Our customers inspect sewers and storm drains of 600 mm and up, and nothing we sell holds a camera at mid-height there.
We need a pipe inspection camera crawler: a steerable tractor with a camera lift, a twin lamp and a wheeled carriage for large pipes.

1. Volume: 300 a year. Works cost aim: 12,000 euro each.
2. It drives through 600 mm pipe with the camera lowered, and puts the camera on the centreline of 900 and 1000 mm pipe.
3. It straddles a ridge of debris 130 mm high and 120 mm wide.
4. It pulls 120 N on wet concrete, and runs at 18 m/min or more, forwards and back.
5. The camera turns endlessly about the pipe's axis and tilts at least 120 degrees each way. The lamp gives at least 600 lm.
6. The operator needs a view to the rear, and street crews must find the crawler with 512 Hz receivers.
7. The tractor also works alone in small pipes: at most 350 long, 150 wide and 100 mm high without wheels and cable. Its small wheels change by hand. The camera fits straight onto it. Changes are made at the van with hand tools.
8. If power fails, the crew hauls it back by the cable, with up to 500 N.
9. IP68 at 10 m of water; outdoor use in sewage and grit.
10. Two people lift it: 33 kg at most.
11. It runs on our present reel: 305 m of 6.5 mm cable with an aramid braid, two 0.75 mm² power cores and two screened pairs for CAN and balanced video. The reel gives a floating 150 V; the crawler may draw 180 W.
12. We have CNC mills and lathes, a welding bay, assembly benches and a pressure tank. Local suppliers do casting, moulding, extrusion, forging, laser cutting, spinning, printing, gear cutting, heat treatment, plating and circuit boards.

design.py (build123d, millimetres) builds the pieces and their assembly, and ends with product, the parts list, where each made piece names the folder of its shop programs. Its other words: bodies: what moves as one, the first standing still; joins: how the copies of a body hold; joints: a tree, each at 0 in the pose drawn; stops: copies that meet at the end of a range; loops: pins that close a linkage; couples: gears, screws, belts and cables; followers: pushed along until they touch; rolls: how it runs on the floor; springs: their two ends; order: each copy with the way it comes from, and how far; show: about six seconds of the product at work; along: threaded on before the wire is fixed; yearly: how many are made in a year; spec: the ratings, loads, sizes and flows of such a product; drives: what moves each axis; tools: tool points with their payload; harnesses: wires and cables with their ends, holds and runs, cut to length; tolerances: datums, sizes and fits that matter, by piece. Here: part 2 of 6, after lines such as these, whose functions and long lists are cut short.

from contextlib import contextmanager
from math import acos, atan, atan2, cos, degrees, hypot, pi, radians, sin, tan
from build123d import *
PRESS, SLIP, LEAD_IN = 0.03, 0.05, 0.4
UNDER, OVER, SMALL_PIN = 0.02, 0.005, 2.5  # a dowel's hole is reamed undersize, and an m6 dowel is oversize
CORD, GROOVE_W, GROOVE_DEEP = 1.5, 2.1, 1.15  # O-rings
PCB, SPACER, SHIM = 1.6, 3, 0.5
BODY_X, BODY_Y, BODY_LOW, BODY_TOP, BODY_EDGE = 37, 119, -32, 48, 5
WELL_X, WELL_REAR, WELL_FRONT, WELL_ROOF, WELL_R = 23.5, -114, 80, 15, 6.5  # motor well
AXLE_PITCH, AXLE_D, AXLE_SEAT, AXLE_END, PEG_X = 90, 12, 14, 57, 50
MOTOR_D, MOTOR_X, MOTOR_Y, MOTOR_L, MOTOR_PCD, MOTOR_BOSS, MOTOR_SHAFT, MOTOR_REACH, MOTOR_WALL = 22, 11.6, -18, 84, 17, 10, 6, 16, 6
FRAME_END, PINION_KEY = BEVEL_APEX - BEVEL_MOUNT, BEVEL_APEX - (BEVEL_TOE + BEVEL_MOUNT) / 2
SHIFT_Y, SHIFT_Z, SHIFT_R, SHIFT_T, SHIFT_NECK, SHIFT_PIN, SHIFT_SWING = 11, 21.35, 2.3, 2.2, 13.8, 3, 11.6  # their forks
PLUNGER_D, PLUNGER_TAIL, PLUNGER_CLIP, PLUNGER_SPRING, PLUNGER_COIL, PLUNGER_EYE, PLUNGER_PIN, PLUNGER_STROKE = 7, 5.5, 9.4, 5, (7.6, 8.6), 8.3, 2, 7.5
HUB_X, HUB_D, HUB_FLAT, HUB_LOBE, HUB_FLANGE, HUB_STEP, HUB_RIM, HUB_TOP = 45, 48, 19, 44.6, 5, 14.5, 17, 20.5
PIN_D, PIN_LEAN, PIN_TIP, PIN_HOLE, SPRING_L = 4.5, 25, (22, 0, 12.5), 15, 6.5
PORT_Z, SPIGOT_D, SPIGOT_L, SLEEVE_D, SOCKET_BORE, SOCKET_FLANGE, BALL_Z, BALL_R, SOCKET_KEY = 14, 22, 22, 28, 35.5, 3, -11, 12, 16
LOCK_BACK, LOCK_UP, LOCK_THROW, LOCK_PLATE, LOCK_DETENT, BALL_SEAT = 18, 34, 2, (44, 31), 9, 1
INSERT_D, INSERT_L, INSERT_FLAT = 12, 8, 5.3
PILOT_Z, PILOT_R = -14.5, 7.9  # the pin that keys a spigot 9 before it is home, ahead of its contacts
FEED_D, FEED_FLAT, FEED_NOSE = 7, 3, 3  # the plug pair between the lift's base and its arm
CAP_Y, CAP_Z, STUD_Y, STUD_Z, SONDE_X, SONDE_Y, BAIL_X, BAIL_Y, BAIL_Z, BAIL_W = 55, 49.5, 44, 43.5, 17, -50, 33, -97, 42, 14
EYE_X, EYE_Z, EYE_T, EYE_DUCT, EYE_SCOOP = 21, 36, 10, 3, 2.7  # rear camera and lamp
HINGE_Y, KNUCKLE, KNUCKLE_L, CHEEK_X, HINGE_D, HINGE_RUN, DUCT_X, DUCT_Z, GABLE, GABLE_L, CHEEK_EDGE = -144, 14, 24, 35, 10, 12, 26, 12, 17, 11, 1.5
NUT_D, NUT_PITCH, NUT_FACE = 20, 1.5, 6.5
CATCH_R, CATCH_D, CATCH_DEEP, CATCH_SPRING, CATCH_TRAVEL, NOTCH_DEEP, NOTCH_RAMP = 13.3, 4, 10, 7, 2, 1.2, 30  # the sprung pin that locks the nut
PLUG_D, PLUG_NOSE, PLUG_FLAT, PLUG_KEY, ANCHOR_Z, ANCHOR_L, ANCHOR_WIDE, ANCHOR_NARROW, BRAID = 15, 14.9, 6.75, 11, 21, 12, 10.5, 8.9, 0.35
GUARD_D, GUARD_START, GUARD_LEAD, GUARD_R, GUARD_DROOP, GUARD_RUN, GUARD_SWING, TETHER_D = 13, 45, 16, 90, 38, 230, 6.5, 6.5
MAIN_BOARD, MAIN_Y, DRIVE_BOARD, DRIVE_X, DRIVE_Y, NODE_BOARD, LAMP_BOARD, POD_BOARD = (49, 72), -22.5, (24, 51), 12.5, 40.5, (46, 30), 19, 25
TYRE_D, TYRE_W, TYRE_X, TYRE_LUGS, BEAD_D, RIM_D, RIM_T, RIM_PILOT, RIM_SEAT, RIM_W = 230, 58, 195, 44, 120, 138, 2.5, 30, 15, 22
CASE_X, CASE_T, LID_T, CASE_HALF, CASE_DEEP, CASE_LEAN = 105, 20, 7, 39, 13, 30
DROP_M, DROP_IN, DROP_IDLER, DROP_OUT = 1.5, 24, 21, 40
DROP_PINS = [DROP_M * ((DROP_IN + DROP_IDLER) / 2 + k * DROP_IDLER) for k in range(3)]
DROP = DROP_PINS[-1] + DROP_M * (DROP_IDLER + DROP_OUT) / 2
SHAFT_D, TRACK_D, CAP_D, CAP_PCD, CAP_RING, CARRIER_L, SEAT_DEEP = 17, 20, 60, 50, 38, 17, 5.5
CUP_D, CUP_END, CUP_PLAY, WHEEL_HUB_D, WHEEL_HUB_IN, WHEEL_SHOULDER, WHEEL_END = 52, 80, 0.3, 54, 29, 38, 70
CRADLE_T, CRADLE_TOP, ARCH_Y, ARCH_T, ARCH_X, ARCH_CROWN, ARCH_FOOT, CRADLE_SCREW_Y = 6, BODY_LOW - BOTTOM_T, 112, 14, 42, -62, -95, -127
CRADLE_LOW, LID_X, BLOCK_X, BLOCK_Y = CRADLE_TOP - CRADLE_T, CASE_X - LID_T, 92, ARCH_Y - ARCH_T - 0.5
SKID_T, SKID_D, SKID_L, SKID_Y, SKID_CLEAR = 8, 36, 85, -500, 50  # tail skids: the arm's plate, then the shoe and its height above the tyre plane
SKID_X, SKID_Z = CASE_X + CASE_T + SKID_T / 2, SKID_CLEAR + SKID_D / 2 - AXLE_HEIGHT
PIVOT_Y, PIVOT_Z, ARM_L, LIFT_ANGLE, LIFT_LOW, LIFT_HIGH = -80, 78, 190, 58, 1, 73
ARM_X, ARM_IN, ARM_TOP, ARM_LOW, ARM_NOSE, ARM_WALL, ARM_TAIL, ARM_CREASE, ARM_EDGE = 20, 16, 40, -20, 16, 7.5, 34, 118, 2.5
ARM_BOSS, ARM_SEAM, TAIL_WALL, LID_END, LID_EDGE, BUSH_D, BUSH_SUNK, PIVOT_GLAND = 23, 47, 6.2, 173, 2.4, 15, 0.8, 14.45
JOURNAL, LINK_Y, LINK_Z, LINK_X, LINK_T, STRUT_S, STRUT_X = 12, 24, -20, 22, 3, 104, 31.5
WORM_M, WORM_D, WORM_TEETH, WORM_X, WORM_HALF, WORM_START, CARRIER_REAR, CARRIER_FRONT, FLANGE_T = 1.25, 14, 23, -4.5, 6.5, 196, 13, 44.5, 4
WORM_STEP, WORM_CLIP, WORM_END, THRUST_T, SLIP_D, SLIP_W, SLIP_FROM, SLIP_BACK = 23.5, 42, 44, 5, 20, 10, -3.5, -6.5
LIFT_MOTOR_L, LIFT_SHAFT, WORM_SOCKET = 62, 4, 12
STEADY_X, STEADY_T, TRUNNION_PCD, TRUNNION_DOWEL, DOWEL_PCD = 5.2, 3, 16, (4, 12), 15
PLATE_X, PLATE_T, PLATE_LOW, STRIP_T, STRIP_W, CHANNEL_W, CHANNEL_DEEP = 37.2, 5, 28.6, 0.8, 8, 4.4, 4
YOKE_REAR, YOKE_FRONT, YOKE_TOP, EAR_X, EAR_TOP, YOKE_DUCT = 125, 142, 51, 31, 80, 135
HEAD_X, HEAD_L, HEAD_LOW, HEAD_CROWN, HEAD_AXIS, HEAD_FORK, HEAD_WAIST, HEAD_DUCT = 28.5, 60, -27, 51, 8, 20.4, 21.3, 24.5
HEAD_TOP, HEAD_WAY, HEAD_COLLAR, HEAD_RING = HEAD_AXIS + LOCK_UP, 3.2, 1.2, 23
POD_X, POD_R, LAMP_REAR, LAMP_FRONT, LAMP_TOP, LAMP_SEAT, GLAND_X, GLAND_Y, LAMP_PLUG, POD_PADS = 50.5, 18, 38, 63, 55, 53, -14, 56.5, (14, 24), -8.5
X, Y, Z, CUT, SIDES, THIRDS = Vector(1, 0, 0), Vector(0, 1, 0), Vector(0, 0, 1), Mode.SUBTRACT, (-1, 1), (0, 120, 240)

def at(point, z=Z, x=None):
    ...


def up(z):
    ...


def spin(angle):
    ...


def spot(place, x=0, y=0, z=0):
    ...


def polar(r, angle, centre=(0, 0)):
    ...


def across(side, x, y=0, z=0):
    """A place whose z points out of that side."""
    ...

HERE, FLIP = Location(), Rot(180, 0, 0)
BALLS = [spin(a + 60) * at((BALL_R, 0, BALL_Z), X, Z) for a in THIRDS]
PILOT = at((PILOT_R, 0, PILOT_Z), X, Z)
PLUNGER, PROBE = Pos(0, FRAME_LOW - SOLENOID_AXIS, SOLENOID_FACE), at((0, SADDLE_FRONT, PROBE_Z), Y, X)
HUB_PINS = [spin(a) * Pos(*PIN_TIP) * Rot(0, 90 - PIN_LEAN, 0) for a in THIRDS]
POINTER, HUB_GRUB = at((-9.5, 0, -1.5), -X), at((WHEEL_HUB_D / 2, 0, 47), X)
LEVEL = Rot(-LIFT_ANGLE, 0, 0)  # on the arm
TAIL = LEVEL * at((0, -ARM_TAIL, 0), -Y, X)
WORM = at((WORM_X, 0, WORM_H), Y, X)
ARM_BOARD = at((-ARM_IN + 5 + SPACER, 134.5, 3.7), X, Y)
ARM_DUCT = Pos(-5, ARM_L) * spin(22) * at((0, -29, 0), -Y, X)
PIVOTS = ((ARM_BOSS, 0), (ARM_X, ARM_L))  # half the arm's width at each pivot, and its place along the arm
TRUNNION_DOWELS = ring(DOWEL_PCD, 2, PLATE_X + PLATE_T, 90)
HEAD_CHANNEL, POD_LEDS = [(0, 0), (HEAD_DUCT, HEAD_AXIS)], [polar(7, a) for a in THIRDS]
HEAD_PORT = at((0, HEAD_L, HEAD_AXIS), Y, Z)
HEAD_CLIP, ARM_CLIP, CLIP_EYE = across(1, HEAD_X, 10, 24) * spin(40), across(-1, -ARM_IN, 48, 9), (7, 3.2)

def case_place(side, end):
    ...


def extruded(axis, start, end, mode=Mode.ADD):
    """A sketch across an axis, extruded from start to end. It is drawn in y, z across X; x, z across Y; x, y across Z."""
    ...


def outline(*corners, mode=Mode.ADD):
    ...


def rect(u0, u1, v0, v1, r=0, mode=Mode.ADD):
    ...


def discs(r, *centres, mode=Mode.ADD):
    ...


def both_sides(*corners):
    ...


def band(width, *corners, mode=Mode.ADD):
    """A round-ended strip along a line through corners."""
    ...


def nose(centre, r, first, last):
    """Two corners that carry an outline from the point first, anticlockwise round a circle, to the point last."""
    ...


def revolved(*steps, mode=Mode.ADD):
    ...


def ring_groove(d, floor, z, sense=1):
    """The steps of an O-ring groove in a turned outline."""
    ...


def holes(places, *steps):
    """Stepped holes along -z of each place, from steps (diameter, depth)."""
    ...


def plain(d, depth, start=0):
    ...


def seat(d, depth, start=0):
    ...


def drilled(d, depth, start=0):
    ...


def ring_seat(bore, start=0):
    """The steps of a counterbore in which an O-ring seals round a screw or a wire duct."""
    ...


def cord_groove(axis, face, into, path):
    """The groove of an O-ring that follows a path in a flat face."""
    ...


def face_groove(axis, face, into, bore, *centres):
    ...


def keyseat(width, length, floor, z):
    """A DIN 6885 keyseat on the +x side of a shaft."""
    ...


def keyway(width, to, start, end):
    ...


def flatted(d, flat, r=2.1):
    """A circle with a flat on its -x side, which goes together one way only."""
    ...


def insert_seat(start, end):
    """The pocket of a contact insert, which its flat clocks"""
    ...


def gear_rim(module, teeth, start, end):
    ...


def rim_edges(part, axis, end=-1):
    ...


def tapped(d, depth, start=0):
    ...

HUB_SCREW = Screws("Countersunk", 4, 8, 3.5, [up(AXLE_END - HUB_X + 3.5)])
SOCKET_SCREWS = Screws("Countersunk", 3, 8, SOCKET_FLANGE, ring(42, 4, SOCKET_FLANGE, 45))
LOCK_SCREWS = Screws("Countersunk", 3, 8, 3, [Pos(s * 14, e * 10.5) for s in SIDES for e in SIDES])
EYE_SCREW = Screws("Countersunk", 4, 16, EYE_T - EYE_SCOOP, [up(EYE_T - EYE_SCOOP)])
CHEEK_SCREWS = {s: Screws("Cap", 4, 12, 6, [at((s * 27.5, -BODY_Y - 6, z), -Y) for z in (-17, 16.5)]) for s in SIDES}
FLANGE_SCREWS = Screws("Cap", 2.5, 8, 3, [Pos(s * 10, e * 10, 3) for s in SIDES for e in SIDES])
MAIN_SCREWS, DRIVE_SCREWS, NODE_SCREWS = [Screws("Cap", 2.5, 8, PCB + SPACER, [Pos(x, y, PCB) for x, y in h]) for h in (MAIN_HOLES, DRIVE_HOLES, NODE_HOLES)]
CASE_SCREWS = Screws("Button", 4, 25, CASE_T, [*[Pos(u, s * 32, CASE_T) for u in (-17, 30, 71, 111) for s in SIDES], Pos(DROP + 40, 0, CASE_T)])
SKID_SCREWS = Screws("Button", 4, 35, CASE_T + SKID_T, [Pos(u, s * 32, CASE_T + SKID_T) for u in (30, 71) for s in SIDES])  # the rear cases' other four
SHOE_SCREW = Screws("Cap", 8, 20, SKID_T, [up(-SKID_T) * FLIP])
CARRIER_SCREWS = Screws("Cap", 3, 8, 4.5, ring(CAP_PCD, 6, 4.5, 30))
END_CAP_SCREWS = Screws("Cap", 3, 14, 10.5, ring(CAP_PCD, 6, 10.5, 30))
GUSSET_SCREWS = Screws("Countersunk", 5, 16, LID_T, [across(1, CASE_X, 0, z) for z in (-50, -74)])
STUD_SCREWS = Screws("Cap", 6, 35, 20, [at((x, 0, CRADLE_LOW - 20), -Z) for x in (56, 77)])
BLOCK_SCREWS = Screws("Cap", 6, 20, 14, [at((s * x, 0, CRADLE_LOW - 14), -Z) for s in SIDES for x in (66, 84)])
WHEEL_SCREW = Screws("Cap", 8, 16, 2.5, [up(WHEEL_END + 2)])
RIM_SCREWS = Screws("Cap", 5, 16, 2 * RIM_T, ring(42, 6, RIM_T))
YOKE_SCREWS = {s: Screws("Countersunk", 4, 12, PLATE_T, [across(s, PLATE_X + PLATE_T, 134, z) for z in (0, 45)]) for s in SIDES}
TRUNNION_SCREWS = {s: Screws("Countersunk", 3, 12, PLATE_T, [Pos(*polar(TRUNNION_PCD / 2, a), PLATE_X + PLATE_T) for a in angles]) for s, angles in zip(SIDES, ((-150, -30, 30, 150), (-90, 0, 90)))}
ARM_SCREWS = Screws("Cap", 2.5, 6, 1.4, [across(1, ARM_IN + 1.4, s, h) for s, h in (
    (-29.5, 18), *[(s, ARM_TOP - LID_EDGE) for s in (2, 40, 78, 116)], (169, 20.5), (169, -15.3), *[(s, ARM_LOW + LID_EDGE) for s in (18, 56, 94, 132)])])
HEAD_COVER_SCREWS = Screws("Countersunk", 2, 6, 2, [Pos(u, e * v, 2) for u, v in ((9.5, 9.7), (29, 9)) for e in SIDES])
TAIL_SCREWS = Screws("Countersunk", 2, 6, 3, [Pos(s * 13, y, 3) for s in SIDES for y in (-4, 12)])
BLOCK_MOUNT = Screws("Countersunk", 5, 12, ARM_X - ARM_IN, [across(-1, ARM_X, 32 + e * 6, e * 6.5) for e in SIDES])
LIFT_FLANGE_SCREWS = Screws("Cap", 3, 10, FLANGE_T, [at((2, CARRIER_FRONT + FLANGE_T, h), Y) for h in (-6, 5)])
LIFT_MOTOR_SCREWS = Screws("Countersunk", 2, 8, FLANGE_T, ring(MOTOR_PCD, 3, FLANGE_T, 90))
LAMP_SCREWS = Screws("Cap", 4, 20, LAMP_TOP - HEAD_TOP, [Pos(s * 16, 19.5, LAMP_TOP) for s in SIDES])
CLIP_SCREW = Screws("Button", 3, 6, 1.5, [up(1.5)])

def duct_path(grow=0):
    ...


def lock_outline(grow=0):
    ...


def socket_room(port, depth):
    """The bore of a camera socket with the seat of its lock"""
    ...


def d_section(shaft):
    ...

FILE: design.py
def make_clutch_fork():
    """Hangs on the fork pin, and gives the sleeve 3.15 times the force of the solenoid or of its spring."""
    with BuildPart() as fork:
        eye, front, back, gap = spot(PLUNGER, z=PLUNGER_EYE), SHIFT_Z - SHIFT_T / 2, SHIFT_Z + SHIFT_T / 2, SHIFT_NECK / 2 + 0.15
        knee, foot = eye.Y + 5.2, eye.Y - 7.5
        with extruded(X, -gap - SHIFT_T, gap + SHIFT_T) as side:
            outline((SHIFT_Y, front), (SHIFT_Y, back), (knee, back, 3.1), (eye.Y + 1.4, eye.Z + 2.7, 2), (foot, eye.Z + 2.7, 1), (foot, eye.Z - 2.7, 1), (eye.Y, eye.Z - 2.7, 3.1), (knee - 1, front, 3))
            discs(SHIFT_R, (SHIFT_Y, SHIFT_Z), (0, SHIFT_Z))
            fillet([v for v in side.vertices() if -SHIFT_R < v.X < SHIFT_Y and abs(v.Y - SHIFT_Z) > 1], 2.1)
            discs((SHIFT_PIN + SLIP) / 2, (SHIFT_Y, SHIFT_Z), mode=CUT)
            band(PLUNGER_PIN + 0.1, (eye.Y + 0.2, eye.Z), (eye.Y - 2.1, eye.Z), mode=CUT)
        with extruded(Z, 0, FRAME_END, CUT):
            rect(-gap, gap, foot + 2, 2 * SHIFT_Y, 3.1)
    return fork.part


def make_fork_pin():
    return sleeve(0, SHIFT_PIN, 2 * WELL_X - 0.5)


# ---- Quick-change hub: z outward from the back of its flange
def lobes(d, flat, r=0):
    with BuildSketch() as shape:
        Circle(d / 2)
        RegularPolygon(2 * flat, 3, mode=Mode.INTERSECT)
        if r:
            fillet([v for v in shape.vertices() if abs(v.Y) > 1], r)
    return shape.sketch


def make_hub_adapter():
    with BuildPart() as hub:
        floor = AXLE_END - HUB_X
        revolved((43, 0), (HUB_D, 0), *ring_groove(HUB_D, 46, 2.8), (HUB_D, HUB_FLANGE, 0.3), (HUB_LOBE, HUB_FLANGE), (HUB_LOBE, 9), (37.6, HUB_STEP),
                 (34 + 2 * PRESS, HUB_STEP), (34 + 2 * PRESS, HUB_RIM, 0.3), (31.6, HUB_RIM), (31.6, 6.5), (24, 6.5), (24, 11.5), (16, 15.5), (0, 15.5),
                 (0, floor), (AXLE_D + SLIP, floor), (AXLE_D + SLIP, 3, LEAD_IN), (37, 3))
        with extruded(Z, HUB_FLANGE, HUB_STEP, CUT):
            Circle(HUB_D)
            RegularPolygon(2 * HUB_FLAT, 3, mode=CUT)
        with extruded(Z, 3, PEG_X - HUB_X + 1.8, CUT):  # slot for the axle's peg
            band(3.2, (-4, 0), (-9.6, 0))
        holes(HUB_PINS, *drilled(PIN_D + 0.1, PIN_HOLE, -1))
        HUB_SCREW.clear()
    return hub.part


def make_hub_pin():
    with BuildPart() as pin:
        revolved((0, 0), (PIN_D, 0, 0.5), (PIN_D, -4), (2.4, -4), (2.4, -8), (PIN_D, -8), (PIN_D, -13), (2.9, -13), (2.9, -9), (0, -9))
    return pin.part


def make_hub_spring():
    with BuildPart() as spring:
        revolved((2, 0), (2.7, 0), (2.7, SPRING_L), (2, SPRING_L))
    return spring.part


def make_release_cap():
    with BuildPart() as cap:
        revolved((30.4, 9.65), (31.5, 9.65), (31.5, HUB_RIM), (25, HUB_RIM), (25, HUB_TOP, 0.5), (20, HUB_TOP), (19, HUB_TOP - 0.5), (0, HUB_TOP - 0.5),
                 (0, 18.2), (16.6, 18.2), (24.6, 14.2), (24.6, 12.55))
        with extruded(Z, 9, 14.5, CUT):  # slots that straddle the necks of the pins
            with PolarLocations(14, 3):
                SlotOverall(9, 2.7)
    return cap.part


def make_ring_cover():
    with BuildPart() as cover:
        revolved((34, HUB_STEP, 0.3), (37.4, HUB_STEP), (37.4, 17.3), (31, HUB_TOP), (25.1, HUB_TOP), (25.1, HUB_RIM, 0.3), (34, HUB_RIM))
    return cover.part


# ---- Camera socket and lock: z out of the socket, x up
def make_socket_sleeve():
    with BuildPart() as sleeve:
        pilot, back = SOCKET_BORE - SLIP, -SPIGOT_L - INSERT_L
        revolved((SPIGOT_D, SOCKET_FLANGE, 0.8), (50, SOCKET_FLANGE, 0.3), (50, 0), (pilot, 0), *ring_groove(pilot, 33, -2.3, -1), (pilot, -4.6, 0.3), (SLEEVE_D, -4.6),
                 (SLEEVE_D, back, 0.5), (20, back), (20, back - 0.9), (0, back - 0.9), (0, -SPIGOT_L - 0.5), (SPIGOT_D, -SPIGOT_L - 0.5))
        insert_seat(back - 0.9, -SPIGOT_L)
        holes(BALLS, *drilled(4.1, BALL_SEAT, -2))  # the drill's point keeps each ball in
        holes([Pos(-SOCKET_KEY, 0, SOCKET_FLANGE)], *plain(3 - UNDER, 3))
        holes([PILOT], *plain(3 - UNDER, 0, -7))
        SOCKET_SCREWS.clear()
    return sleeve.part


def make_lock_ring():
    with BuildPart() as sleeve:
        slot = LOCK_THROW - LOCK_BACK
        revolved((35, -5), (35, slot + 1.55), (31.4, slot + 1.55), (31.4, slot - 1.55), (35, slot - 1.55), (35, -26.6, 0.4), (SLEEVE_D + 0.1, -26.6, 0.4), (SLEEVE_D + 0.1, -10), (30.4, -8.85), (30.4, -5))
    return sleeve.part


def make_lock_knob():
    with BuildPart() as knob:
        stem = 12 - SLIP
        revolved((0, 3), (19, 3, 1), (19, -3.1), (22, -3.1), (22, -5), (stem, -5), *ring_groove(stem, 9.5, -9, -1), (stem, -16, 0.5), (0, -16))
        with extruded(Z, 1.2, 3, CUT):
            Rectangle(2.2, 22)
        holes([Pos(0, LOCK_THROW, -16) * FLIP], *plain(3 - UNDER, 4.6))  # eccentric pin
        holes([POINTER], *plain(SMALL_PIN - UNDER, 3.7))  # stop pin
        holes([Pos(-5.5, 0, 3)], *drilled(2.5, 0.3))  # this dot points left when it is locked
        holes([Pos(0, e * LOCK_DETENT, -5) * FLIP for e in SIDES], *drilled(2, 0.8))  # the detent's seats
    return knob.part


def make_lock_plate():
    with BuildPart() as plate:
        with extruded(Z, -3, 0):
            add(lock_outline(-0.25))
            Circle(9.75, mode=CUT)
        with extruded(Z, -3, 0, CUT):  # its ends stop the knob's pin, half a turn apart
            Circle(12.2)
            rect(-13, 13, SMALL_PIN / 2 + 0.02, 13, mode=CUT)
        LOCK_SCREWS.clear()
    return plate.part


def spigot(*onward):
    """The plug that a socket's three balls hold, with a keyway in its nose that guides it in, and one in its collar that takes its torque."""
    d, collar = SPIGOT_D - SLIP, SOCKET_FLANGE + 3
    revolved((8, -SPIGOT_L), (d, -SPIGOT_L, 1),
             (d, BALL_Z - 2), (d - 2.2, BALL_Z - 0.9), (d - 2.2, BALL_Z + 0.9), (d, BALL_Z + 2), *ring_groove(d, 19.5, -2),
             (d, SOCKET_FLANGE), (40, SOCKET_FLANGE), (40, collar, 0.4), *onward)
    insert_seat(-SPIGOT_L, INSERT_L - SPIGOT_L)
    with extruded(X, PILOT_R - 0.2, SPIGOT_D, CUT):
        band(3.2, (0, -SPIGOT_L), (0, PILOT_Z + 0.5))
    with extruded(Z, SOCKET_FLANGE, collar, CUT):
        rect(-22, 1.7 - SOCKET_KEY, -1.55, 1.55)


# ---- Rear camera and tether connector
def make_rear_camera_housing():
    with BuildPart() as housing:
        with extruded(Z, 0, EYE_T):
            waist, top = (0, -11), (0, 11)
            lobe = nose((EYE_X + 1, 0), 13, waist, top)
            outline((*waist, 60), *lobe, (*top, 60), *[(-u, -v, r) for u, v, r in lobe])
        chamfer(rim_edges(housing, Z), 1)
        with extruded(Y, -13, 13, CUT):  # the upright connector stands in this scoop
            discs(18, (0, EYE_T - EYE_SCOOP + 18.1))
        holes([Pos(s * EYE_X, 0, EYE_T) for s in SIDES], *plain(21.1, 1.5), *plain(LAMP_BOARD + 0.4, 6.5, 1.5), *plain(12.1, EYE_T, 6.5))
        face_groove(Z, 0, 1, 15, (-EYE_X, 0), (EYE_X, 0))
        EYE_SCREW.clear()
        holes(EYE_SCREW.places, (2.24 * EYE_SCREW.d + 2, -1), (2.24 * EYE_SCREW.d, 0))
    return housing.part


def cheek(part, side):
    top, low = (-BODY_Y - 14.5, 16), (-BODY_Y - 3, BODY_LOW)
    with extruded(X, side * KNUCKLE, side * CHEEK_X):
        outline((-BODY_Y, 22.5), (HINGE_Y + KNUCKLE, 22.5), (*top, 8.5), *nose((HINGE_Y, 0), 13, top, low), low, (-BODY_Y, low[1]))
    chamfer([e for e in rim_edges(part, X * side) if e.center().Y < -BODY_Y - 0.1], CHEEK_EDGE)
    CHEEK_SCREWS[side].clear(sunk=30)


def make_left_cheek():
    with BuildPart() as part:
        cheek(part, -1)
        holes([across(1, -KNUCKLE, HINGE_Y)], *seat(HINGE_RUN, 9))
    return part.part


def make_right_cheek():
    with BuildPart() as part:
        cheek(part, 1)
        with extruded(X, 0.2 - KNUCKLE, KNUCKLE):  # the foot stops the knuckle, and takes the cradle screw
            outline((-BODY_Y, 22.5), (HINGE_Y + GABLE + 0.3, 22.5), (HINGE_Y + GABLE + 0.3, 11, 5.5), (HINGE_Y + KNUCKLE, 7), (HINGE_Y + KNUCKLE, -17, 5.5),
                    (-134, -21), (-134, CRADLE_TOP), (-BODY_Y, CRADLE_TOP))
        holes([across(-1, -KNUCKLE, HINGE_Y)], *seat(HINGE_RUN, 17))
        with extruded(Y, -BODY_Y, -BODY_Y - 6, CUT):  # wire duct
            band(7, (0, DUCT_Z), (DUCT_X, 0))
        holes([at((DUCT_X, -BODY_Y, 0), Y)], *plain(6.5, -BODY_Y - HINGE_Y))
        cord_groove(Y, -BODY_Y, -1, duct_path)
        holes([at((0, CRADLE_SCREW_Y, CRADLE_TOP), -Z)], *tapped(6, 12))
    return part.part


def octagon(x, y, corner):
    return both_sides((x - corner, -y), (x, corner - y), (x, y - corner), (x - corner, y))


def gabled(half):
    """The section of knuckle and flange, whose ridge holds the nut's lock pin."""
    outline(*both_sides((half - 3, -KNUCKLE), (half, 3 - KNUCKLE), (half, KNUCKLE - 2.5), (half - 1.5, KNUCKLE - 0.7), (2, GABLE)))


def make_knuckle():
    with BuildPart() as knuckle:
        half = KNUCKLE - 0.2
        with extruded(X, -half, half):
            outline((-KNUCKLE, -GABLE_L), (KNUCKLE, -GABLE_L), (KNUCKLE, -KNUCKLE_L - KNUCKLE, KNUCKLE + 0.5), (-KNUCKLE, -KNUCKLE_L - KNUCKLE, 2))
        with extruded(Z, -GABLE_L, 0):
            gabled(half)
        holes([HERE], *seat(17, 6), *plain(14, KNUCKLE_L + 7, 6))
        holes([across(s, half, 0, -KNUCKLE_L) for s in SIDES], *seat(HINGE_D, half))
        holes([Pos(0, CATCH_R)], *plain(CATCH_D + 1, CATCH_DEEP))
        FLANGE_SCREWS.tap()
    return knuckle.part


def make_hinge_pin():
    with BuildPart() as pin:
        run = HINGE_RUN - SLIP
        revolved((5.5, 7.5, 0.6), (HINGE_D + PRESS, 7.5, 0.4), (HINGE_D + PRESS, KNUCKLE - 0.2), (run, KNUCKLE - 0.2), *ring_groove(run, 9.5, 17.5), (run, 22, 0.4), (5.5, 22, 0.6))
    return pin.part


def make_receptacle():
    with BuildPart() as shell:
        pilot = 17 - SLIP
        revolved((0, -4.5), (pilot, -4.5, 0.3), *ring_groove(pilot, 14.5, -2.2), (pilot, 0), (38, 0), (38, 3), (18, 3), (18, 8), (NUT_D, 8, 0.9),
                 (NUT_D, 17, 0.9), (PLUG_D, 17, 0.5), (PLUG_D, PLUG_KEY), (0, PLUG_KEY))  # ISO 261 M20 x 1.5
        with extruded(Z, 3.5, PLUG_KEY, CUT):  # the flat keys the plug 7 before it is home, ahead of its pins, and takes its twist
            add(flatted(PLUG_NOSE, PLUG_FLAT))
        insert_seat(-4.5, 3.5)
        with extruded(Z, -4.5, 17, Mode.INTERSECT):
            gabled(KNUCKLE - 0.2)
        holes([Pos(0, CATCH_R, 3)], *plain(CATCH_D, 3))
        FLANGE_SCREWS.clear()
    return shell.part


def make_lock_pin():
    """Half of its tip stands outside the nut's rim, where a thumb pushes it back."""
    with BuildPart() as pin:
        d, tip, collar, tail = CATCH_D - SLIP, NUT_FACE + 1, CATCH_SPRING - CATCH_DEEP, CATCH_TRAVEL - CATCH_DEEP
        revolved((0, tail), (3, tail, 0.3), (3, collar), (CATCH_D + 0.9, collar), (CATCH_D + 0.9, 0), (d, 0), (d, tip, 0.3), (0, tip))
    return pin.part


def make_lock_pin_spring():
    return sleeve(3.3, 4.2, CATCH_SPRING)


def make_tether_plug():
    with BuildPart() as plug:
        d, end, throat = PLUG_D - SLIP, GUARD_START + 15, ANCHOR_Z + ANCHOR_L
        revolved((ANCHOR_WIDE, 4), (PLUG_NOSE - SLIP, 4, 0.4), (PLUG_NOSE - SLIP, PLUG_KEY + 1), (d, PLUG_KEY + 1.5), *ring_groove(d, 12.5, 14.5), (d, 17), (18, 17), (18, 20), (16, 20), (16, GUARD_START - 6), (GUARD_D, GUARD_START),
                 (9, GUARD_START), (9, end, 0.4), (7, end), (7, throat + GROOVE_W), (ANCHOR_NARROW, throat + GROOVE_W), (ANCHOR_NARROW, throat), (ANCHOR_WIDE, ANCHOR_Z))
        insert_seat(4, 4 + INSERT_L)
        with extruded(Z, 4, PLUG_KEY + 0.5, CUT):  # key flat
            rect(-PLUG_D, 0.08 - PLUG_FLAT, -PLUG_D, PLUG_D)
    return plug.part


def make_anchor_cone():
    """The tether's aramid braid is folded back over it, so that a pull wedges the braid in the plug's taper."""
    with BuildPart() as cone:
        revolved((TETHER_D + 0.2, 0), (ANCHOR_WIDE - 2 * BRAID, 0, 0.4), (ANCHOR_NARROW - 2 * BRAID, ANCHOR_L), (TETHER_D + 0.2, ANCHOR_L))
    return cone.part


def make_braid_potting():
    """The epoxy that soaks the folded braid."""
    with BuildPart() as resin:
        revolved((ANCHOR_WIDE - 2 * BRAID, 0), (ANCHOR_WIDE, 0), (ANCHOR_NARROW, ANCHOR_L), (ANCHOR_NARROW - 2 * BRAID, ANCHOR_L))
    return resin.part


def make_plug_nut():
    with BuildPart() as nut:
        half, floor = CATCH_D / 2 + 0.15, NUT_FACE + NOTCH_DEEP
        revolved((NUT_D, NUT_FACE), (26, NUT_FACE, 0.3), (26, 24, 2), (16.2, 24), (16.2, 20), (NUT_D + 0.4, 20), (NUT_D + 0.4, 16.5), (NUT_D, 16.5))  # ISO 261 M20 x 1.5
        with BuildPart(mode=Mode.PRIVATE) as notch:  # the lock pin rides over its ramp as the nut is tightened, and its wall stops the nut from undoing
            with extruded(X, 8, 14):
                outline((-half, NUT_FACE), (-half, floor), (half, floor), (half + NOTCH_DEEP / tan(radians(NOTCH_RAMP)), NUT_FACE))
        with PolarLocations(0, 6, 90):
            add(notch.part, mode=CUT)
    return nut.part


def make_guard_ferrule():
    with BuildPart() as ferrule:
        revolved((7, -12), (9, -12, 0.4), (9, 0), (GUARD_D, 0), (GUARD_D, 4), (10, 10), (10, 18, 0.6), (7, 18))
    return ferrule.part


# ---- Carriage
def make_cradle_plate():
    with BuildPart() as plate:
        with extruded(Z, CRADLE_LOW, CRADLE_TOP):
            outline(*both_sides((45, -150, 5), (45, -122, 8), (LID_X - 0.5, -122, 3), (LID_X - 0.5, 122, 3)))
            for s in SIDES:
                rect(s * 46, s * 82, -85, 85, 12, CUT)  # lets silt through
            discs(3.3, (0, CRADLE_SCREW_Y), (0, BLOCK_Y), mode=CUT)
        BLOCK_SCREWS.tap(*[Pos(0, e * BLOCK_Y) for e in SIDES], through=CRADLE_T)
        STUD_SCREWS.tap(*[Pos(0, e * ARCH_Y) * spin(a) for e in SIDES for a in (0, 180)], through=CRADLE_T)
    return plate.part


def make_cradle_block():
    """The beam beside the gussets that takes the legs' moment across the cradle."""
    with BuildPart() as block:
        with extruded(Y, -ARCH_T / 2, ARCH_T / 2):
            rect(-BLOCK_X, BLOCK_X, ARCH_CROWN - 5, CRADLE_LOW)
            discs(440, (0, ARCH_CROWN - 440), mode=CUT)
        BLOCK_SCREWS.clear(sunk=14)
        holes([at((0, 0, ARCH_CROWN + 1), -Z)], *plain(10.5, 0, -3), *plain(6.6, CRADLE_LOW - ARCH_CROWN))
    return block.part


def make_cradle_gusset():
    with BuildPart() as gusset:
        with extruded(Y, -ARCH_T / 2, ARCH_T / 2):
            outline((ARCH_X, CRADLE_LOW), (ARCH_X, ARCH_CROWN - 2), (74, -71, 70), (LID_X - 3, ARCH_FOOT), (LID_X, ARCH_FOOT), (LID_X, CRADLE_LOW))
        STUD_SCREWS.clear(sunk=25)
        GUSSET_SCREWS.tap()
        holes(GUSSET_SCREWS.places, *ring_seat(6, LID_T))
    return gusset.part


def case_outline():
    corner = CASE_HALF / cos(radians(30))
    outline(*[(*polar(corner, a), 6) for a in (120, 180, 240)], *[(*polar(corner, a, (DROP, 0)), 6) for a in (-60, 0, 60)])


def case_pocket(grow=0):
    with BuildSketch() as pocket:
        band(46 + 2 * grow, (0, 0), (DROP, 0))
        discs(32.5 + grow, (DROP, 0))
        fillet([v for v in pocket.vertices() if DROP / 2 < v.X < DROP], 8 - grow)
    return pocket.sketch


def case_path(grow=0):
    return case_pocket(2.2 + grow)


def make_gear_case():
    with BuildPart() as case:
        with extruded(Z, 0, CASE_T):
            case_outline()
        chamfer(rim_edges(case, Z), 0.8)
        with extruded(Z, 0, CASE_DEEP, CUT):
            add(case_pocket())
        cord_groove(Z, 0, 1, case_path)
        holes([up(CASE_DEEP) * FLIP], *seat(21, 5), *plain(17, 5.5, 5))  # 6801 seat
        holes([Pos(u, 0, CASE_DEEP) * FLIP for u in DROP_PINS], *seat(8 - UNDER, 5.5))
        holes([Pos(DROP, 0, CASE_T)], *seat(35, SEAT_DEEP), *plain(30, CASE_T, SEAT_DEEP))  # 6003 seat
        face_groove(Z, CASE_T, -1, CAP_RING, (DROP, 0))
        CARRIER_SCREWS.tap(Pos(DROP, 0, CASE_T))
        CASE_SCREWS.clear()
    return case.part


def make_case_lid():
    with BuildPart() as lid:
        with extruded(Z, -LID_T, 0):
            case_outline()
        chamfer(rim_edges(lid, Z, 0), 0.8)
        inlet, outlet = [Pos(u, 0, -LID_T) * FLIP for u in (0, DROP)]
        holes([inlet], *seat(35, SEAT_DEEP), *plain(30, LID_T, SEAT_DEEP))  # 6003 seats
        holes([outlet], *seat(35, LID_T))
        holes([Pos(u, 0) for u in DROP_PINS], *seat(8 + SLIP, 4.6))
        face_groove(Z, -LID_T, 1, CAP_RING, (0, 0), (DROP, 0))
        CARRIER_SCREWS.tap(inlet, outlet)
        CASE_SCREWS.tap(through=LID_T)
        GUSSET_SCREWS.clear(case_place(1, -1).inverse() * Pos(0, -ARCH_Y))
    return lid.part


def make_mirrored_case_lid():
    with BuildPart() as lid:
        add(make_case_lid().mirror(Plane.XZ))
    return lid.part


def make_seal_carrier():
    with BuildPart() as carrier:
        revolved((35, 0, LEAD_IN), (CAP_D, 0), (CAP_D, 4.5, 0.5), (41, 4.5), (41, 7.5, 1), (33, 7.5), (33, CARRIER_L, 0.8), (28, CARRIER_L, LEAD_IN), (28, CARRIER_L - 4),
                 (TRACK_D + 0.65, CARRIER_L - 4, 0.5), (TRACK_D + 0.65, 5.3), (30, 5.3), (30, 4.6), (35, 4.6))
        CARRIER_SCREWS.clear()
    return carrier.part


def make_bearing_cap():
    with BuildPart() as cap:
        revolved((35, 0, LEAD_IN), (CAP_D, 0), (CAP_D, 10.5, 1.5), (42, 10.5), (32, 16), (0, 16), (0, 9), (30, 9), (30, 4.9), (35, 4.9))
        END_CAP_SCREWS.clear()
    return cap.part


def seal_track(face, sense):
    """The grooves of a shaft's two greased O-rings, lightly squeezed in the seal carrier that stands on that face"""
    return [step for z in sorted(face + sense * d for d in (7.3, 10.8)) for step in ring_groove(TRACK_D, 18, z)]


def make_coupling():
    with BuildPart() as coupling:
        hub, back, shoulder = HUB_X - CASE_X, CUP_END - CASE_X, SEAT_DEEP - LID_T - 10
        revolved((0, hub + 21.5), (36, hub + 21.5), (36, hub + 5.5), (HUB_D + 2 * CUP_PLAY, hub + 5.5), (HUB_D + 2 * CUP_PLAY, hub + 1, 0.5), (CUP_D, hub + 1, 0.3),
                 (CUP_D, hub + 7), (CUP_D - 1, hub + 7), (CUP_D - 1, hub + 8.5), (CUP_D, hub + 8.5), (CUP_D, back, 1.5), (TRACK_D, back),
                 *seal_track(-LID_T, -1), (TRACK_D, shoulder, 0.5), (SHAFT_D, shoulder), (SHAFT_D, 10.5), (16.2, 10.5), (16.2, 11.6), (SHAFT_D, 11.6), (SHAFT_D, 12.6, 0.3), (12, 12.6), (12, 18, 0.5), (0, 18))
        with extruded(Z, hub + 5.5, hub + 21.5, CUT):  # takes the hub's three lobes, with play for a leg that stands a little off its axle
            add(lobes(47, HUB_FLAT + CUP_PLAY, 5))
        keyseat(5, 10, 5.5, 4.5)
    return coupling.part


def drop_gear(teeth, end):
    gear_rim(DROP_M, teeth, 1, min(end, 12))
    revolved((0, -1.5), (21, -1.5), (21, end), (0, end))
    holes([up(end)], *seat(SHAFT_D + 0.02, end + 1.1), (SHAFT_D + 0.82, end + 1.5))
    keyway(5, 10.8, -1.5, end)


def make_input_gear():
    with BuildPart() as gear:
        drop_gear(DROP_IN, 10.5)
    return gear.part


def make_wheel_gear():
    with BuildPart() as gear:
        drop_gear(DROP_OUT, CASE_T - SEAT_DEEP)
    return gear.part


def make_drop_idler():
    with BuildPart() as gear:
        gear_rim(DROP_M, DROP_IDLER, 0.8, 11.8)
        revolved((0, 0), (17, 0), (17, 12.6), (0, 12.6))
        holes([up(12.6)], *seat(12, 12.6))
    return gear.part


def make_wheel_shaft():
    with BuildPart() as shaft:
        shoulder, end = CASE_T - SEAT_DEEP + 10, WHEEL_END - 0.5
        revolved((0, -14.5), (SHAFT_D, -14.5, 0.5), (SHAFT_D, -12.6), (16.2, -12.6), (16.2, -11.5), (SHAFT_D, -11.5), (SHAFT_D, shoulder), (TRACK_D, shoulder, 0.5),
                 *seal_track(CASE_T, 1), (TRACK_D, WHEEL_SHOULDER, 0.3), (SHAFT_D, WHEEL_SHOULDER), (SHAFT_D, end, 0.5), (0, end))
        keyseat(5, 12, 5.5, 6.5)
        keyseat(5, 25, 5.5, 54)
        WHEEL_SCREW.tap()
    return shaft.part


def make_wheel_hub():
    with BuildPart() as hub:
        face, bore = TYRE_X - CASE_X - RIM_SEAT - RIM_T, SHAFT_D + 0.02
        revolved((35, WHEEL_HUB_IN), (WHEEL_HUB_D, WHEEL_HUB_IN, 1), (WHEEL_HUB_D, face, 0.5), (RIM_PILOT - 0.3, face), (RIM_PILOT - 0.3, face + 6, 0.8), (25, face + 6),
                 (25, WHEEL_END), (bore, WHEEL_END), (bore, WHEEL_SHOULDER, 0.3), (35, WHEEL_SHOULDER))
        keyway(5, 10.8, WHEEL_SHOULDER, WHEEL_END)
        holes([HUB_GRUB], *plain(5.5, 8), *plain(5, 18, 8))
        RIM_SCREWS.tap(up(face + RIM_T))
    return hub.part


def rim_line(well, inward=0):
    """A rim's section on the tyre's side, or that far into the metal."""
    flare = atan2(RIM_D / 2 - BEAD_D / 2, RIM_W - RIM_SEAT)
    cup = [(BEAD_D / 2 - inward, inward, 8 - inward), (BEAD_D / 2 - inward, well + inward * tan(flare / 2), 5 + inward)]
    dish = [(BEAD_D / 2 - inward * tan(pi / 4 - flare / 2), inward, 8 - inward)]
    return [(RIM_PILOT / 2, inward), *(cup if well else dish), (RIM_D / 2 - inward * cos(flare), well + RIM_W - RIM_SEAT + inward * sin(flare))]


def spun_rim(well):
    with BuildSketch(Plane.XZ) as section:
        outline(*rim_line(well), *reversed(rim_line(well, RIM_T)))
    revolve(section.sketch, Axis.Z)
    RIM_SCREWS.clear()


def make_rim():
    with BuildPart() as rim:
        spun_rim(2 * RIM_SEAT)
    return rim.part


def make_rim_flange():
    with BuildPart() as flange:
        spun_rim(0)
    return flange.part

def make_skid_arm():
    """Lies on a rear gear case, and carries the shoe that keeps the crawler from tipping over when it is hauled back with stuck wheels."""
    with BuildPart() as arm:
        case = Pos(-SKID_X, 0, 0) * case_place(1, -1)
        corners = [spot(case, u, v) for u, v in ((21, -CASE_HALF), (80, -18), (80, CASE_HALF), (21, CASE_HALF))]
        top, heel, *front = [(p.Y, p.Z, 8) for p in corners]
        with extruded(X, -SKID_T / 2, SKID_T / 2):
            outline(top, *nose((SKID_Y, SKID_Z), SKID_D / 2, top, heel), heel, *front)
        SKID_SCREWS.clear(case)
        SHOE_SCREW.clear(across(1, SKID_T / 2, SKID_Y, SKID_Z))
    return arm.part


def make_skid_shoe():
    with BuildPart() as shoe:
        revolved((0, 0), (SKID_D, 0, 0.5), (SKID_D, SKID_L, 5), (0, SKID_L))
        SHOE_SCREW.tap()
    return shoe.part


def make_cradle_screw():
    with BuildPart() as screw:
        revolved((0, -15), (6, -15, 0.7), (6, -2), (4.6, -2), (4.6, 0), (13, 0), (13, 12, 1), (7, 12), (7, 30), (10, 30, 1), (10, 39, 2), (0, 39))
        with extruded(Z, 3, 12, CUT):  # spanner flats, 11 across
            Rectangle(20, 20)
            Rectangle(20, 11, mode=CUT)
    return screw.part


# ---- Lift
PLATE_CHANNEL = [(PIVOT_Y, PIVOT_Z), (PIVOT_Y, 42, 10), (-20, 42, 15), (0, 55.5, 15), (108, 55.5, 15), (YOKE_DUCT, 26, 10), (YOKE_DUCT, PORT_Z)]


def trunnion_place(side):
    return at((0, PIVOT_Y, PIVOT_Z), X * side, Z)


def make_yoke():
    with BuildPart() as yoke:
        with extruded(Y, YOKE_REAR, YOKE_FRONT):
            outline(*both_sides((PLATE_X, -10, 3), (PLATE_X, EAR_TOP), (EAR_X, EAR_TOP, 2), (EAR_X, YOKE_TOP, 3.5)))
        holes([at((0, YOKE_REAR, PORT_Z), -Y)], *seat(18, 7), *plain(14, 14.5, 7))
        holes([across(1, PLATE_X, YOKE_DUCT, PORT_Z)], *ring_seat(6), *plain(5, PLATE_X, GROOVE_DEEP))  # wire duct
        for s in SIDES:
            YOKE_SCREWS[s].tap()
    return yoke.part


def make_lift_spigot():
    with BuildPart() as part:
        spigot((18 + PRESS, 6), (18 + PRESS, 12.5, 0.5), (8, 12.5, 1))
    return part.part


def side_plate(side):
    rear, knee = (PIVOT_Y - 13, PLATE_LOW), (-42, 64)
    with extruded(X, side * PLATE_X, side * (PLATE_X + PLATE_T)):
        outline((*rear, 3), (YOKE_REAR, PLATE_LOW, 4), (YOKE_REAR, -8, 3), (YOKE_FRONT, -8, 3), (YOKE_FRONT, EAR_TOP, 3), (112, EAR_TOP, 5), (98, 64, 8), (*knee, 15),
                *nose((PIVOT_Y, PIVOT_Z), 13, knee, rear))
        outline((STUD_Y - 31, 20), (STUD_Y - 22, 20), (STUD_Y - 22, STUD_Z - 3.6, 2), (STUD_Y + 4, STUD_Z - 3.6, 3.5), (STUD_Y + 4, STUD_Z + 3.6, 3.5),
                (STUD_Y - 31, STUD_Z + 3.6, 3.5), mode=CUT)  # hooks on the crawler's stud
    holes([across(side, PLATE_X + PLATE_T, PIVOT_Y + LINK_Y, PIVOT_Z + LINK_Z)], *plain(5.1, PLATE_T))
    TRUNNION_SCREWS[side].clear(trunnion_place(side))
    YOKE_SCREWS[side].clear()


def make_left_side_plate():
    with BuildPart() as plate:
        side_plate(-1)
        holes([trunnion_place(-1) * dowel for dowel in TRUNNION_DOWELS], *plain(TRUNNION_DOWEL[0] + UNDER, PLATE_T))
    return plate.part


def make_right_side_plate():
    with BuildPart() as plate:
        side_plate(1)
        face = PLATE_X + PLATE_T
        for width, depth in ((STRIP_W, STRIP_T), (CHANNEL_W, CHANNEL_DEEP)):  # wire channel
            with extruded(X, face, face - depth, CUT):
                band(width, *PLATE_CHANNEL)
        holes([across(1, face, *PLATE_CHANNEL[0])], *plain(FEED_D + SLIP, PLATE_T))
        holes([across(1, face, *PLATE_CHANNEL[-1])], *plain(CHANNEL_W - 0.2, PLATE_T))
    return plate.part


def make_channel_strip():
    with BuildPart() as strip:
        with extruded(Z, 0, STRIP_T):
            band(STRIP_W - 0.4, *PLATE_CHANNEL)
    return strip.part


def trunnion(side, bore, clip):
    """clip: the face that its circlip bears on."""
    d, end = JOURNAL - SLIP, clip - 2.5
    revolved((bore, end), (d, end, 0.4), (d, clip - 1.1), (11.5, clip - 1.1), (11.5, clip), (d, clip),
             (d, ARM_BOSS + 0.4), (28.5, ARM_BOSS + 0.4), (28.5, ARM_BOSS + 1.4), (22, PLATE_X), (bore, PLATE_X))
    TRUNNION_SCREWS[side].tap()


def make_keyed_trunnion():
    with BuildPart() as part:
        d, length = TRUNNION_DOWEL
        trunnion(-1, 0, -STEADY_X - 1)
        keyseat(4, 14, 3.5, 7.5)
        holes(TRUNNION_DOWELS, *drilled(d - UNDER, length + 1, PLATE_T))
    return part.part


def make_hollow_trunnion():
    with BuildPart() as part:
        trunnion(1, FEED_D - 1, ARM_IN - SHIM)
        holes([up(ARM_IN - SHIM - 2.5) * FLIP], (9.6, 0), (FEED_D - 1, 8))  # flared for the wires
        holes([up(PLATE_X)], *ring_seat(8))
        with extruded(Z, PLATE_X - FEED_NOSE - INSERT_L, PLATE_X, CUT):
            add(flatted(FEED_D + SLIP, FEED_FLAT + SLIP / 2))
    return part.part


def arm_outline(inset=0, r=0):
    """The arm from the side, or a line that far inside it."""
    tail, low, top, slope = ARM_TAIL - min(inset, TAIL_WALL), ARM_LOW + inset, ARM_TOP - inset, radians(LIFT_ANGLE)
    heel, belly, crease = spot(LEVEL, 0, -tail, low), (150, low), (ARM_CREASE, top)
    outline(((top * sin(slope) - tail) / cos(slope), top, r), (heel.Y, heel.Z, r), (low * tan(slope / 2), low, 12), (*belly, r),
            *nose((ARM_L, 0), ARM_NOSE - inset, belly, crease), (*crease, r))


def arm_hollow():
    with BuildSketch() as hollow:
        wheel, end = 16.3, LID_END - ARM_WALL
        arm_outline(ARM_WALL, 4.5)
        Circle(wheel)
        rect(end, 2 * ARM_L, ARM_LOW, ARM_TOP, mode=CUT)
        fillet([v for v in hollow.vertices() if abs(hypot(v.X, v.Y) - wheel) < 0.001], 8)
        fillet(hollow.vertices().group_by(Axis.X)[-1], 4.5)
    return hollow.sketch


def arm_path(grow=0):
    with BuildSketch() as path:
        add(arm_hollow())
        offset(amount=0.8 + GROOVE_W / 2 + grow)
    return path.sketch


def arm_room():
    with BuildSketch() as room:
        add(arm_hollow())
        low = ARM_LOW + ARM_WALL
        with Locations((STRUT_S, 0)):  # boss of the strut studs
            outline(*both_sides((12, low - 1), (12, low), (5.5, low, 3.1), (5.5, 5.5, 5.4)), mode=CUT)
    return room.sketch


def pivot_seat(side, x, along):
    """A flanged bush, and behind it the gland of an O-ring that seals on the journal"""
    gland = BUSH_SUNK + 3
    holes([across(side, x, along)], *plain(18.4, BUSH_SUNK), *seat(BUSH_D, gland, BUSH_SUNK), *plain(PIVOT_GLAND, gland + GROOVE_W, gland), *plain(JOURNAL + 0.3, x, gland + GROOVE_W))


def pivot_boss(side):
    with extruded(X, side * ARM_X, side * ARM_BOSS):
        Circle(14.5)
    pivot_seat(side, *PIVOTS[0])


def make_lift_arm():
    with BuildPart() as arm:
        with extruded(X, -ARM_X, ARM_X):
            arm_outline()
        chamfer(rim_edges(arm, X, 0) + rim_edges(arm, X), ARM_EDGE)
        with extruded(X, ARM_IN, ARM_X, CUT):  # the lid ends short of the head's fork, and so comes off with the head in place
            rect(-ARM_L, LID_END, 2 * ARM_LOW, 2 * ARM_TOP)
        with extruded(Z, ARM_TOP - 0.4, ARM_TOP, CUT):  # seams across its back
            for along in (ARM_SEAM, ARM_CREASE - 1.5):
                rect(-ARM_X, ARM_X, along - 0.55, along + 0.55)
        with extruded(X, 5 - ARM_IN, ARM_IN, CUT):
            add(arm_room())
        with extruded(X, -ARM_IN, 5 - ARM_IN, CUT) as floor:  # leaves a ledge for the board
            add(arm_room())
            rect(STRUT_S + 10, 2 * ARM_L, ARM_LOW, ARM_TOP, mode=CUT)
            rect(STRUT_S, 2 * ARM_L, ARM_LOW, 5.5, mode=CUT)
            fillet(floor.vertices().group_by(Axis.X)[-1], 3.5)
        cord_groove(X, ARM_IN, -1, arm_path)
        pivot_boss(-1)
        for s in SIDES:
            pivot_seat(s, *PIVOTS[1])
        holes([ARM_DUCT], *drilled(6, 29))  # wire duct
        holes([across(1, ARM_IN, STRUT_S)], *ring_seat(6))
        holes([across(s, ARM_X, STRUT_S) for s in SIDES], *tapped(5, 13.6))
        holes([TAIL * Pos(0, 2)], *plain(10, 8))  # for greasing the worm
        TAIL_SCREWS.tap(TAIL)
        ARM_SCREWS.tap()
        BLOCK_MOUNT.clear()
        NODE_SCREWS.tap(ARM_BOARD)
    return arm.part


def make_arm_lid():
    with BuildPart() as lid:
        with extruded(X, ARM_IN, ARM_X):
            arm_outline()
        chamfer(rim_edges(lid, X), ARM_EDGE)
        with extruded(X, ARM_IN, ARM_X, CUT):
            rect(LID_END - 0.2, 2 * ARM_L, ARM_LOW, ARM_TOP)
        pivot_boss(1)
        holes([across(1, ARM_X, STRUT_S)], *plain(5.2, 4))
        holes([across(1, ARM_X, *LAMP_PLUG)], *plain(8, 4))  # M8 x 0.5 for the lamp socket
        ARM_SCREWS.clear(sunk=3)
    return lid.part


def make_tail_plate():
    with BuildPart() as plate:
        with extruded(Z, 0, 3):
            rect(-17.5, 17.5, -19.5, 16.5, 2)
        chamfer(rim_edges(plate, Z), 1)
        with extruded(Z, 3, 5):
            discs(10.5, (0, 2))
        holes([Pos(0, 2, 5)], *plain(5, 5))
        face_groove(Z, 0, 1, 15, (0, 2))
        TAIL_SCREWS.clear()
    return plate.part


def make_slip_hub():
    """Holds the worm wheel by a tolerance ring, which slips before a hand or a knock breaks the teeth."""
    with BuildPart() as hub:
        d, end, a, b = SLIP_D - SLIP, ARM_IN - SHIM + WORM_X, SLIP_FROM - 0.1, SLIP_FROM + SLIP_W + 0.1
        revolved((JOURNAL, SLIP_BACK), (SLIP_D + 3, SLIP_BACK, 0.3), (SLIP_D + 3, -5), (d, -5), (d, a), (SLIP_D - 2, a), (SLIP_D - 2, b), (d, b), (d, end, 0.5), (JOURNAL, end, LEAD_IN))
        keyway(4, 7.8, SLIP_BACK, end)
    return hub.part


def make_worm():
    with BuildPart() as worm:
        tip, root, lead = WORM_D / 2 + WORM_M, WORM_D / 2 - 1.25 * WORM_M, pi * WORM_M
        revolved((0, -WORM_HALF), (2 * tip, -WORM_HALF, 2.5), (2 * tip, WORM_HALF), (0, WORM_HALF))
        gap = lambda r: lead / 4 + (r - WORM_D / 2) * tan(radians(20))  # the wheel has the backlash
        section = Face(Wire.make_polygon([(root, 0, -gap(root)), (tip + 0.3, 0, -gap(tip + 0.3)), (tip + 0.3, 0, gap(tip + 0.3)), (root, 0, gap(root))]))
        turn = Solid.sweep(section, Wire([Edge.make_helix(lead, lead, WORM_D / 2)]), is_frenet=True)
        for k in range(-3, 3):
            add(up(k * lead) * spin(WORM_START) * turn, mode=CUT)
        revolved((0, WORM_HALF), (10.5, WORM_HALF), (10.5, CARRIER_REAR - 0.5), (12, CARRIER_REAR - 0.5), (12, WORM_STEP, 0.3), (8, WORM_STEP),
                 (8, WORM_CLIP), (7.6, WORM_CLIP), (7.6, WORM_CLIP + 0.9), (8, WORM_CLIP + 0.9), (8, WORM_END, 0.3), (0, WORM_END))  # raceways of an HK1210 and an HK0808
        holes([up(-WORM_HALF) * FLIP], *plain(4.5, WORM_HALF + WORM_END - WORM_SOCKET))
        with extruded(Z, WORM_END - WORM_SOCKET, WORM_END, CUT):  # slides on the motor's D shaft, which so takes no thrust
            d_section(LIFT_SHAFT)
    return worm.part


def make_worm_carrier():
    with BuildPart() as carrier:
        low, top = ARM_LOW + ARM_WALL + 0.1, ARM_TOP - ARM_WALL - 0.1
        with extruded(X, -ARM_IN, 7):
            outline((CARRIER_FRONT, low), (CARRIER_FRONT, top), (CARRIER_REAR, top), (CARRIER_REAR, 11), (20, 5, 6), (20, low))
        with extruded(X, STEADY_X - STEADY_T, STEADY_X):  # this eye carries the keyed trunnion's end, so that the worm wheel stands between two bushes
            band(-2 * low, (0, 0), (WORM_STEP, 0))
        holes([across(1, STEADY_X)], *seat(BUSH_D, STEADY_T))
        web = WORM_STEP + THRUST_T - CARRIER_REAR
        holes([WORM * up(CARRIER_REAR) * FLIP], *seat(16 - PRESS, web), *seat(12 - PRESS, CARRIER_FRONT - CARRIER_REAR, web))  # HK1210 and HK0808 seats; a thrust bearing stands on each side of the web
        holes([WORM * up(CARRIER_FRONT)], *plain(16.2, CARRIER_FRONT - WORM_CLIP + THRUST_T))
        BLOCK_MOUNT.tap()
        holes(BLOCK_MOUNT.places, *ring_seat(6, BLOCK_MOUNT.grip))
        LIFT_FLANGE_SCREWS.tap()
    return carrier.part


LIFT_MOTOR = WORM * up(CARRIER_FRONT + FLANGE_T) * Rot(0, 180, 0)


def make_lift_motor_flange():
    with BuildPart() as flange:
        with extruded(Y, CARRIER_FRONT, CARRIER_FRONT + FLANGE_T):
            rect(0.3 - ARM_IN, 7, -11, 32, 2)
        holes([LIFT_MOTOR * FLIP], *seat(MOTOR_BOSS + SLIP, FLANGE_T))
        LIFT_MOTOR_SCREWS.clear(LIFT_MOTOR)
        LIFT_FLANGE_SCREWS.clear()
    return flange.part


def make_lift_link():
    with BuildPart() as link:
        with extruded(Z, 0, LINK_T):
            rect(0, ARM_L, -5, 5)
            discs(6.5, (0, 0), (ARM_L, 0))
            discs(3.5, (0, 0), (ARM_L, 0), mode=CUT)
    return link.part


def clip_end(face, sense):
    """The steps that end a 5 mm pin with the groove of a DIN 6799 clip."""
    d = 5 - SLIP
    return (d, face), (4, face), (4, face + sense * 0.8), (d, face + sense * 0.8), (d, face + sense * 1.6, 0.2), (0, face + sense * 1.6)


def make_link_pin():
    with BuildPart() as pin:
        collar, end = STRUT_X + 2.5, PLATE_X + PLATE_T + 7.5
        revolved((0, end), (5, end, 0.6), (5, PLATE_X + 3.8), (3.8, PLATE_X + 3.8), (3.8, PLATE_X + 2), (5, PLATE_X + 2), (5, PLATE_X), (12, PLATE_X), (12, collar, 0.3),
                 (5 - SLIP, collar), *clip_end(LINK_X - 0.1, -1))
    return pin.part


def make_strut_stud():
    with BuildPart() as stud:
        collar = STRUT_X - 2.5
        revolved((0, ARM_X - 12), (5, ARM_X - 12, 0.6), (5, ARM_X - 1.8), (3.8, ARM_X - 1.8), (3.8, ARM_X), (10, ARM_X), (10, collar, 0.3), (5 - SLIP, collar), *clip_end(STRUT_X + 2.5, 1))
        with extruded(Z, collar - 5, collar, CUT):  # spanner flats, 8 across
            Rectangle(20, 20)
            Rectangle(20, 8, mode=CUT)
    return stud.part


def head_side(side, x=0):
    """A place on the head's pivot, with its x along the wire channel."""
    return at((side * x, 0, 0), X * side, (0, *HEAD_CHANNEL[1]))


def head_path(grow=0):
    with BuildSketch() as path:
        band(9.4 + 2 * grow, *HEAD_CHANNEL)
        Circle(9.2 + grow)
        fillet([v for v in path.vertices() if 0 < v.X < HEAD_DUCT / 2], 3 - grow)
    return path.sketch


def make_lift_head():
    with BuildPart() as head:
        brow, chin = (0, 38), (LINK_Y, -13)
        with extruded(X, -HEAD_X, HEAD_X):
            outline((HEAD_L, HEAD_LOW, 2), (HEAD_L, HEAD_TOP), (12, HEAD_TOP), (12, HEAD_CROWN), (0, HEAD_CROWN), (*brow, 8), *nose((0, 0), 13, brow, chin), chin, (LINK_Y, HEAD_LOW))
        with extruded(Y, -1, 12, CUT):  # arched crown
            rect(-HEAD_X, HEAD_X, HEAD_TOP, HEAD_CROWN + 1)
            discs(66, (0, HEAD_CROWN - 66.2), mode=CUT)
        with extruded(Y, -20, 18.5, CUT):  # fork
            rect(-HEAD_FORK, HEAD_FORK, 2 * HEAD_LOW, 21, 4.5)
        with extruded(Y, -20, 0, CUT):  # notch over the arm
            rect(-13, 13, 0, 26, 4.1)
        for s in SIDES:
            with extruded(X, s * HEAD_WAIST, s * HEAD_X, CUT):  # room for the links
                rect(0, LINK_Y + 8, 2 * HEAD_LOW, chin[1], 4.5)
            with BuildSketch(Plane(head_side(s, HEAD_X))) as collar:  # keys the pin's collar
                add(flatted(JOURNAL + 2, JOURNAL / 2 + 0.15))
            extrude(collar.sketch, amount=-HEAD_COLLAR, mode=CUT)
            cord_groove(X, s * HEAD_X, -s, head_path)
            HEAD_COVER_SCREWS.tap(head_side(s, HEAD_X))
        with extruded(Y, 18.5, LINK_Y):
            rect(-HEAD_WAIST, HEAD_WAIST, HEAD_LOW, chin[1])
        with extruded(X, HEAD_WAY - HEAD_X, -HEAD_X, CUT):  # wire channel
            band(5.4, *HEAD_CHANNEL)
        holes([across(s, HEAD_X) for s in SIDES], *plain(JOURNAL, 10))
        holes([across(-1, HEAD_X, *HEAD_CHANNEL[1])], *plain(5, HEAD_X))
        holes([across(s, HEAD_WAIST, LINK_Y, LINK_Z) for s in SIDES], *plain(5, 5), *tapped(4, 15, 5))  # half of each link screw's shoulder sits in the head
        socket_room(HEAD_PORT, 39.5)
        LAMP_SCREWS.tap()
        CLIP_SCREW.tap(HEAD_CLIP)
    return head.part
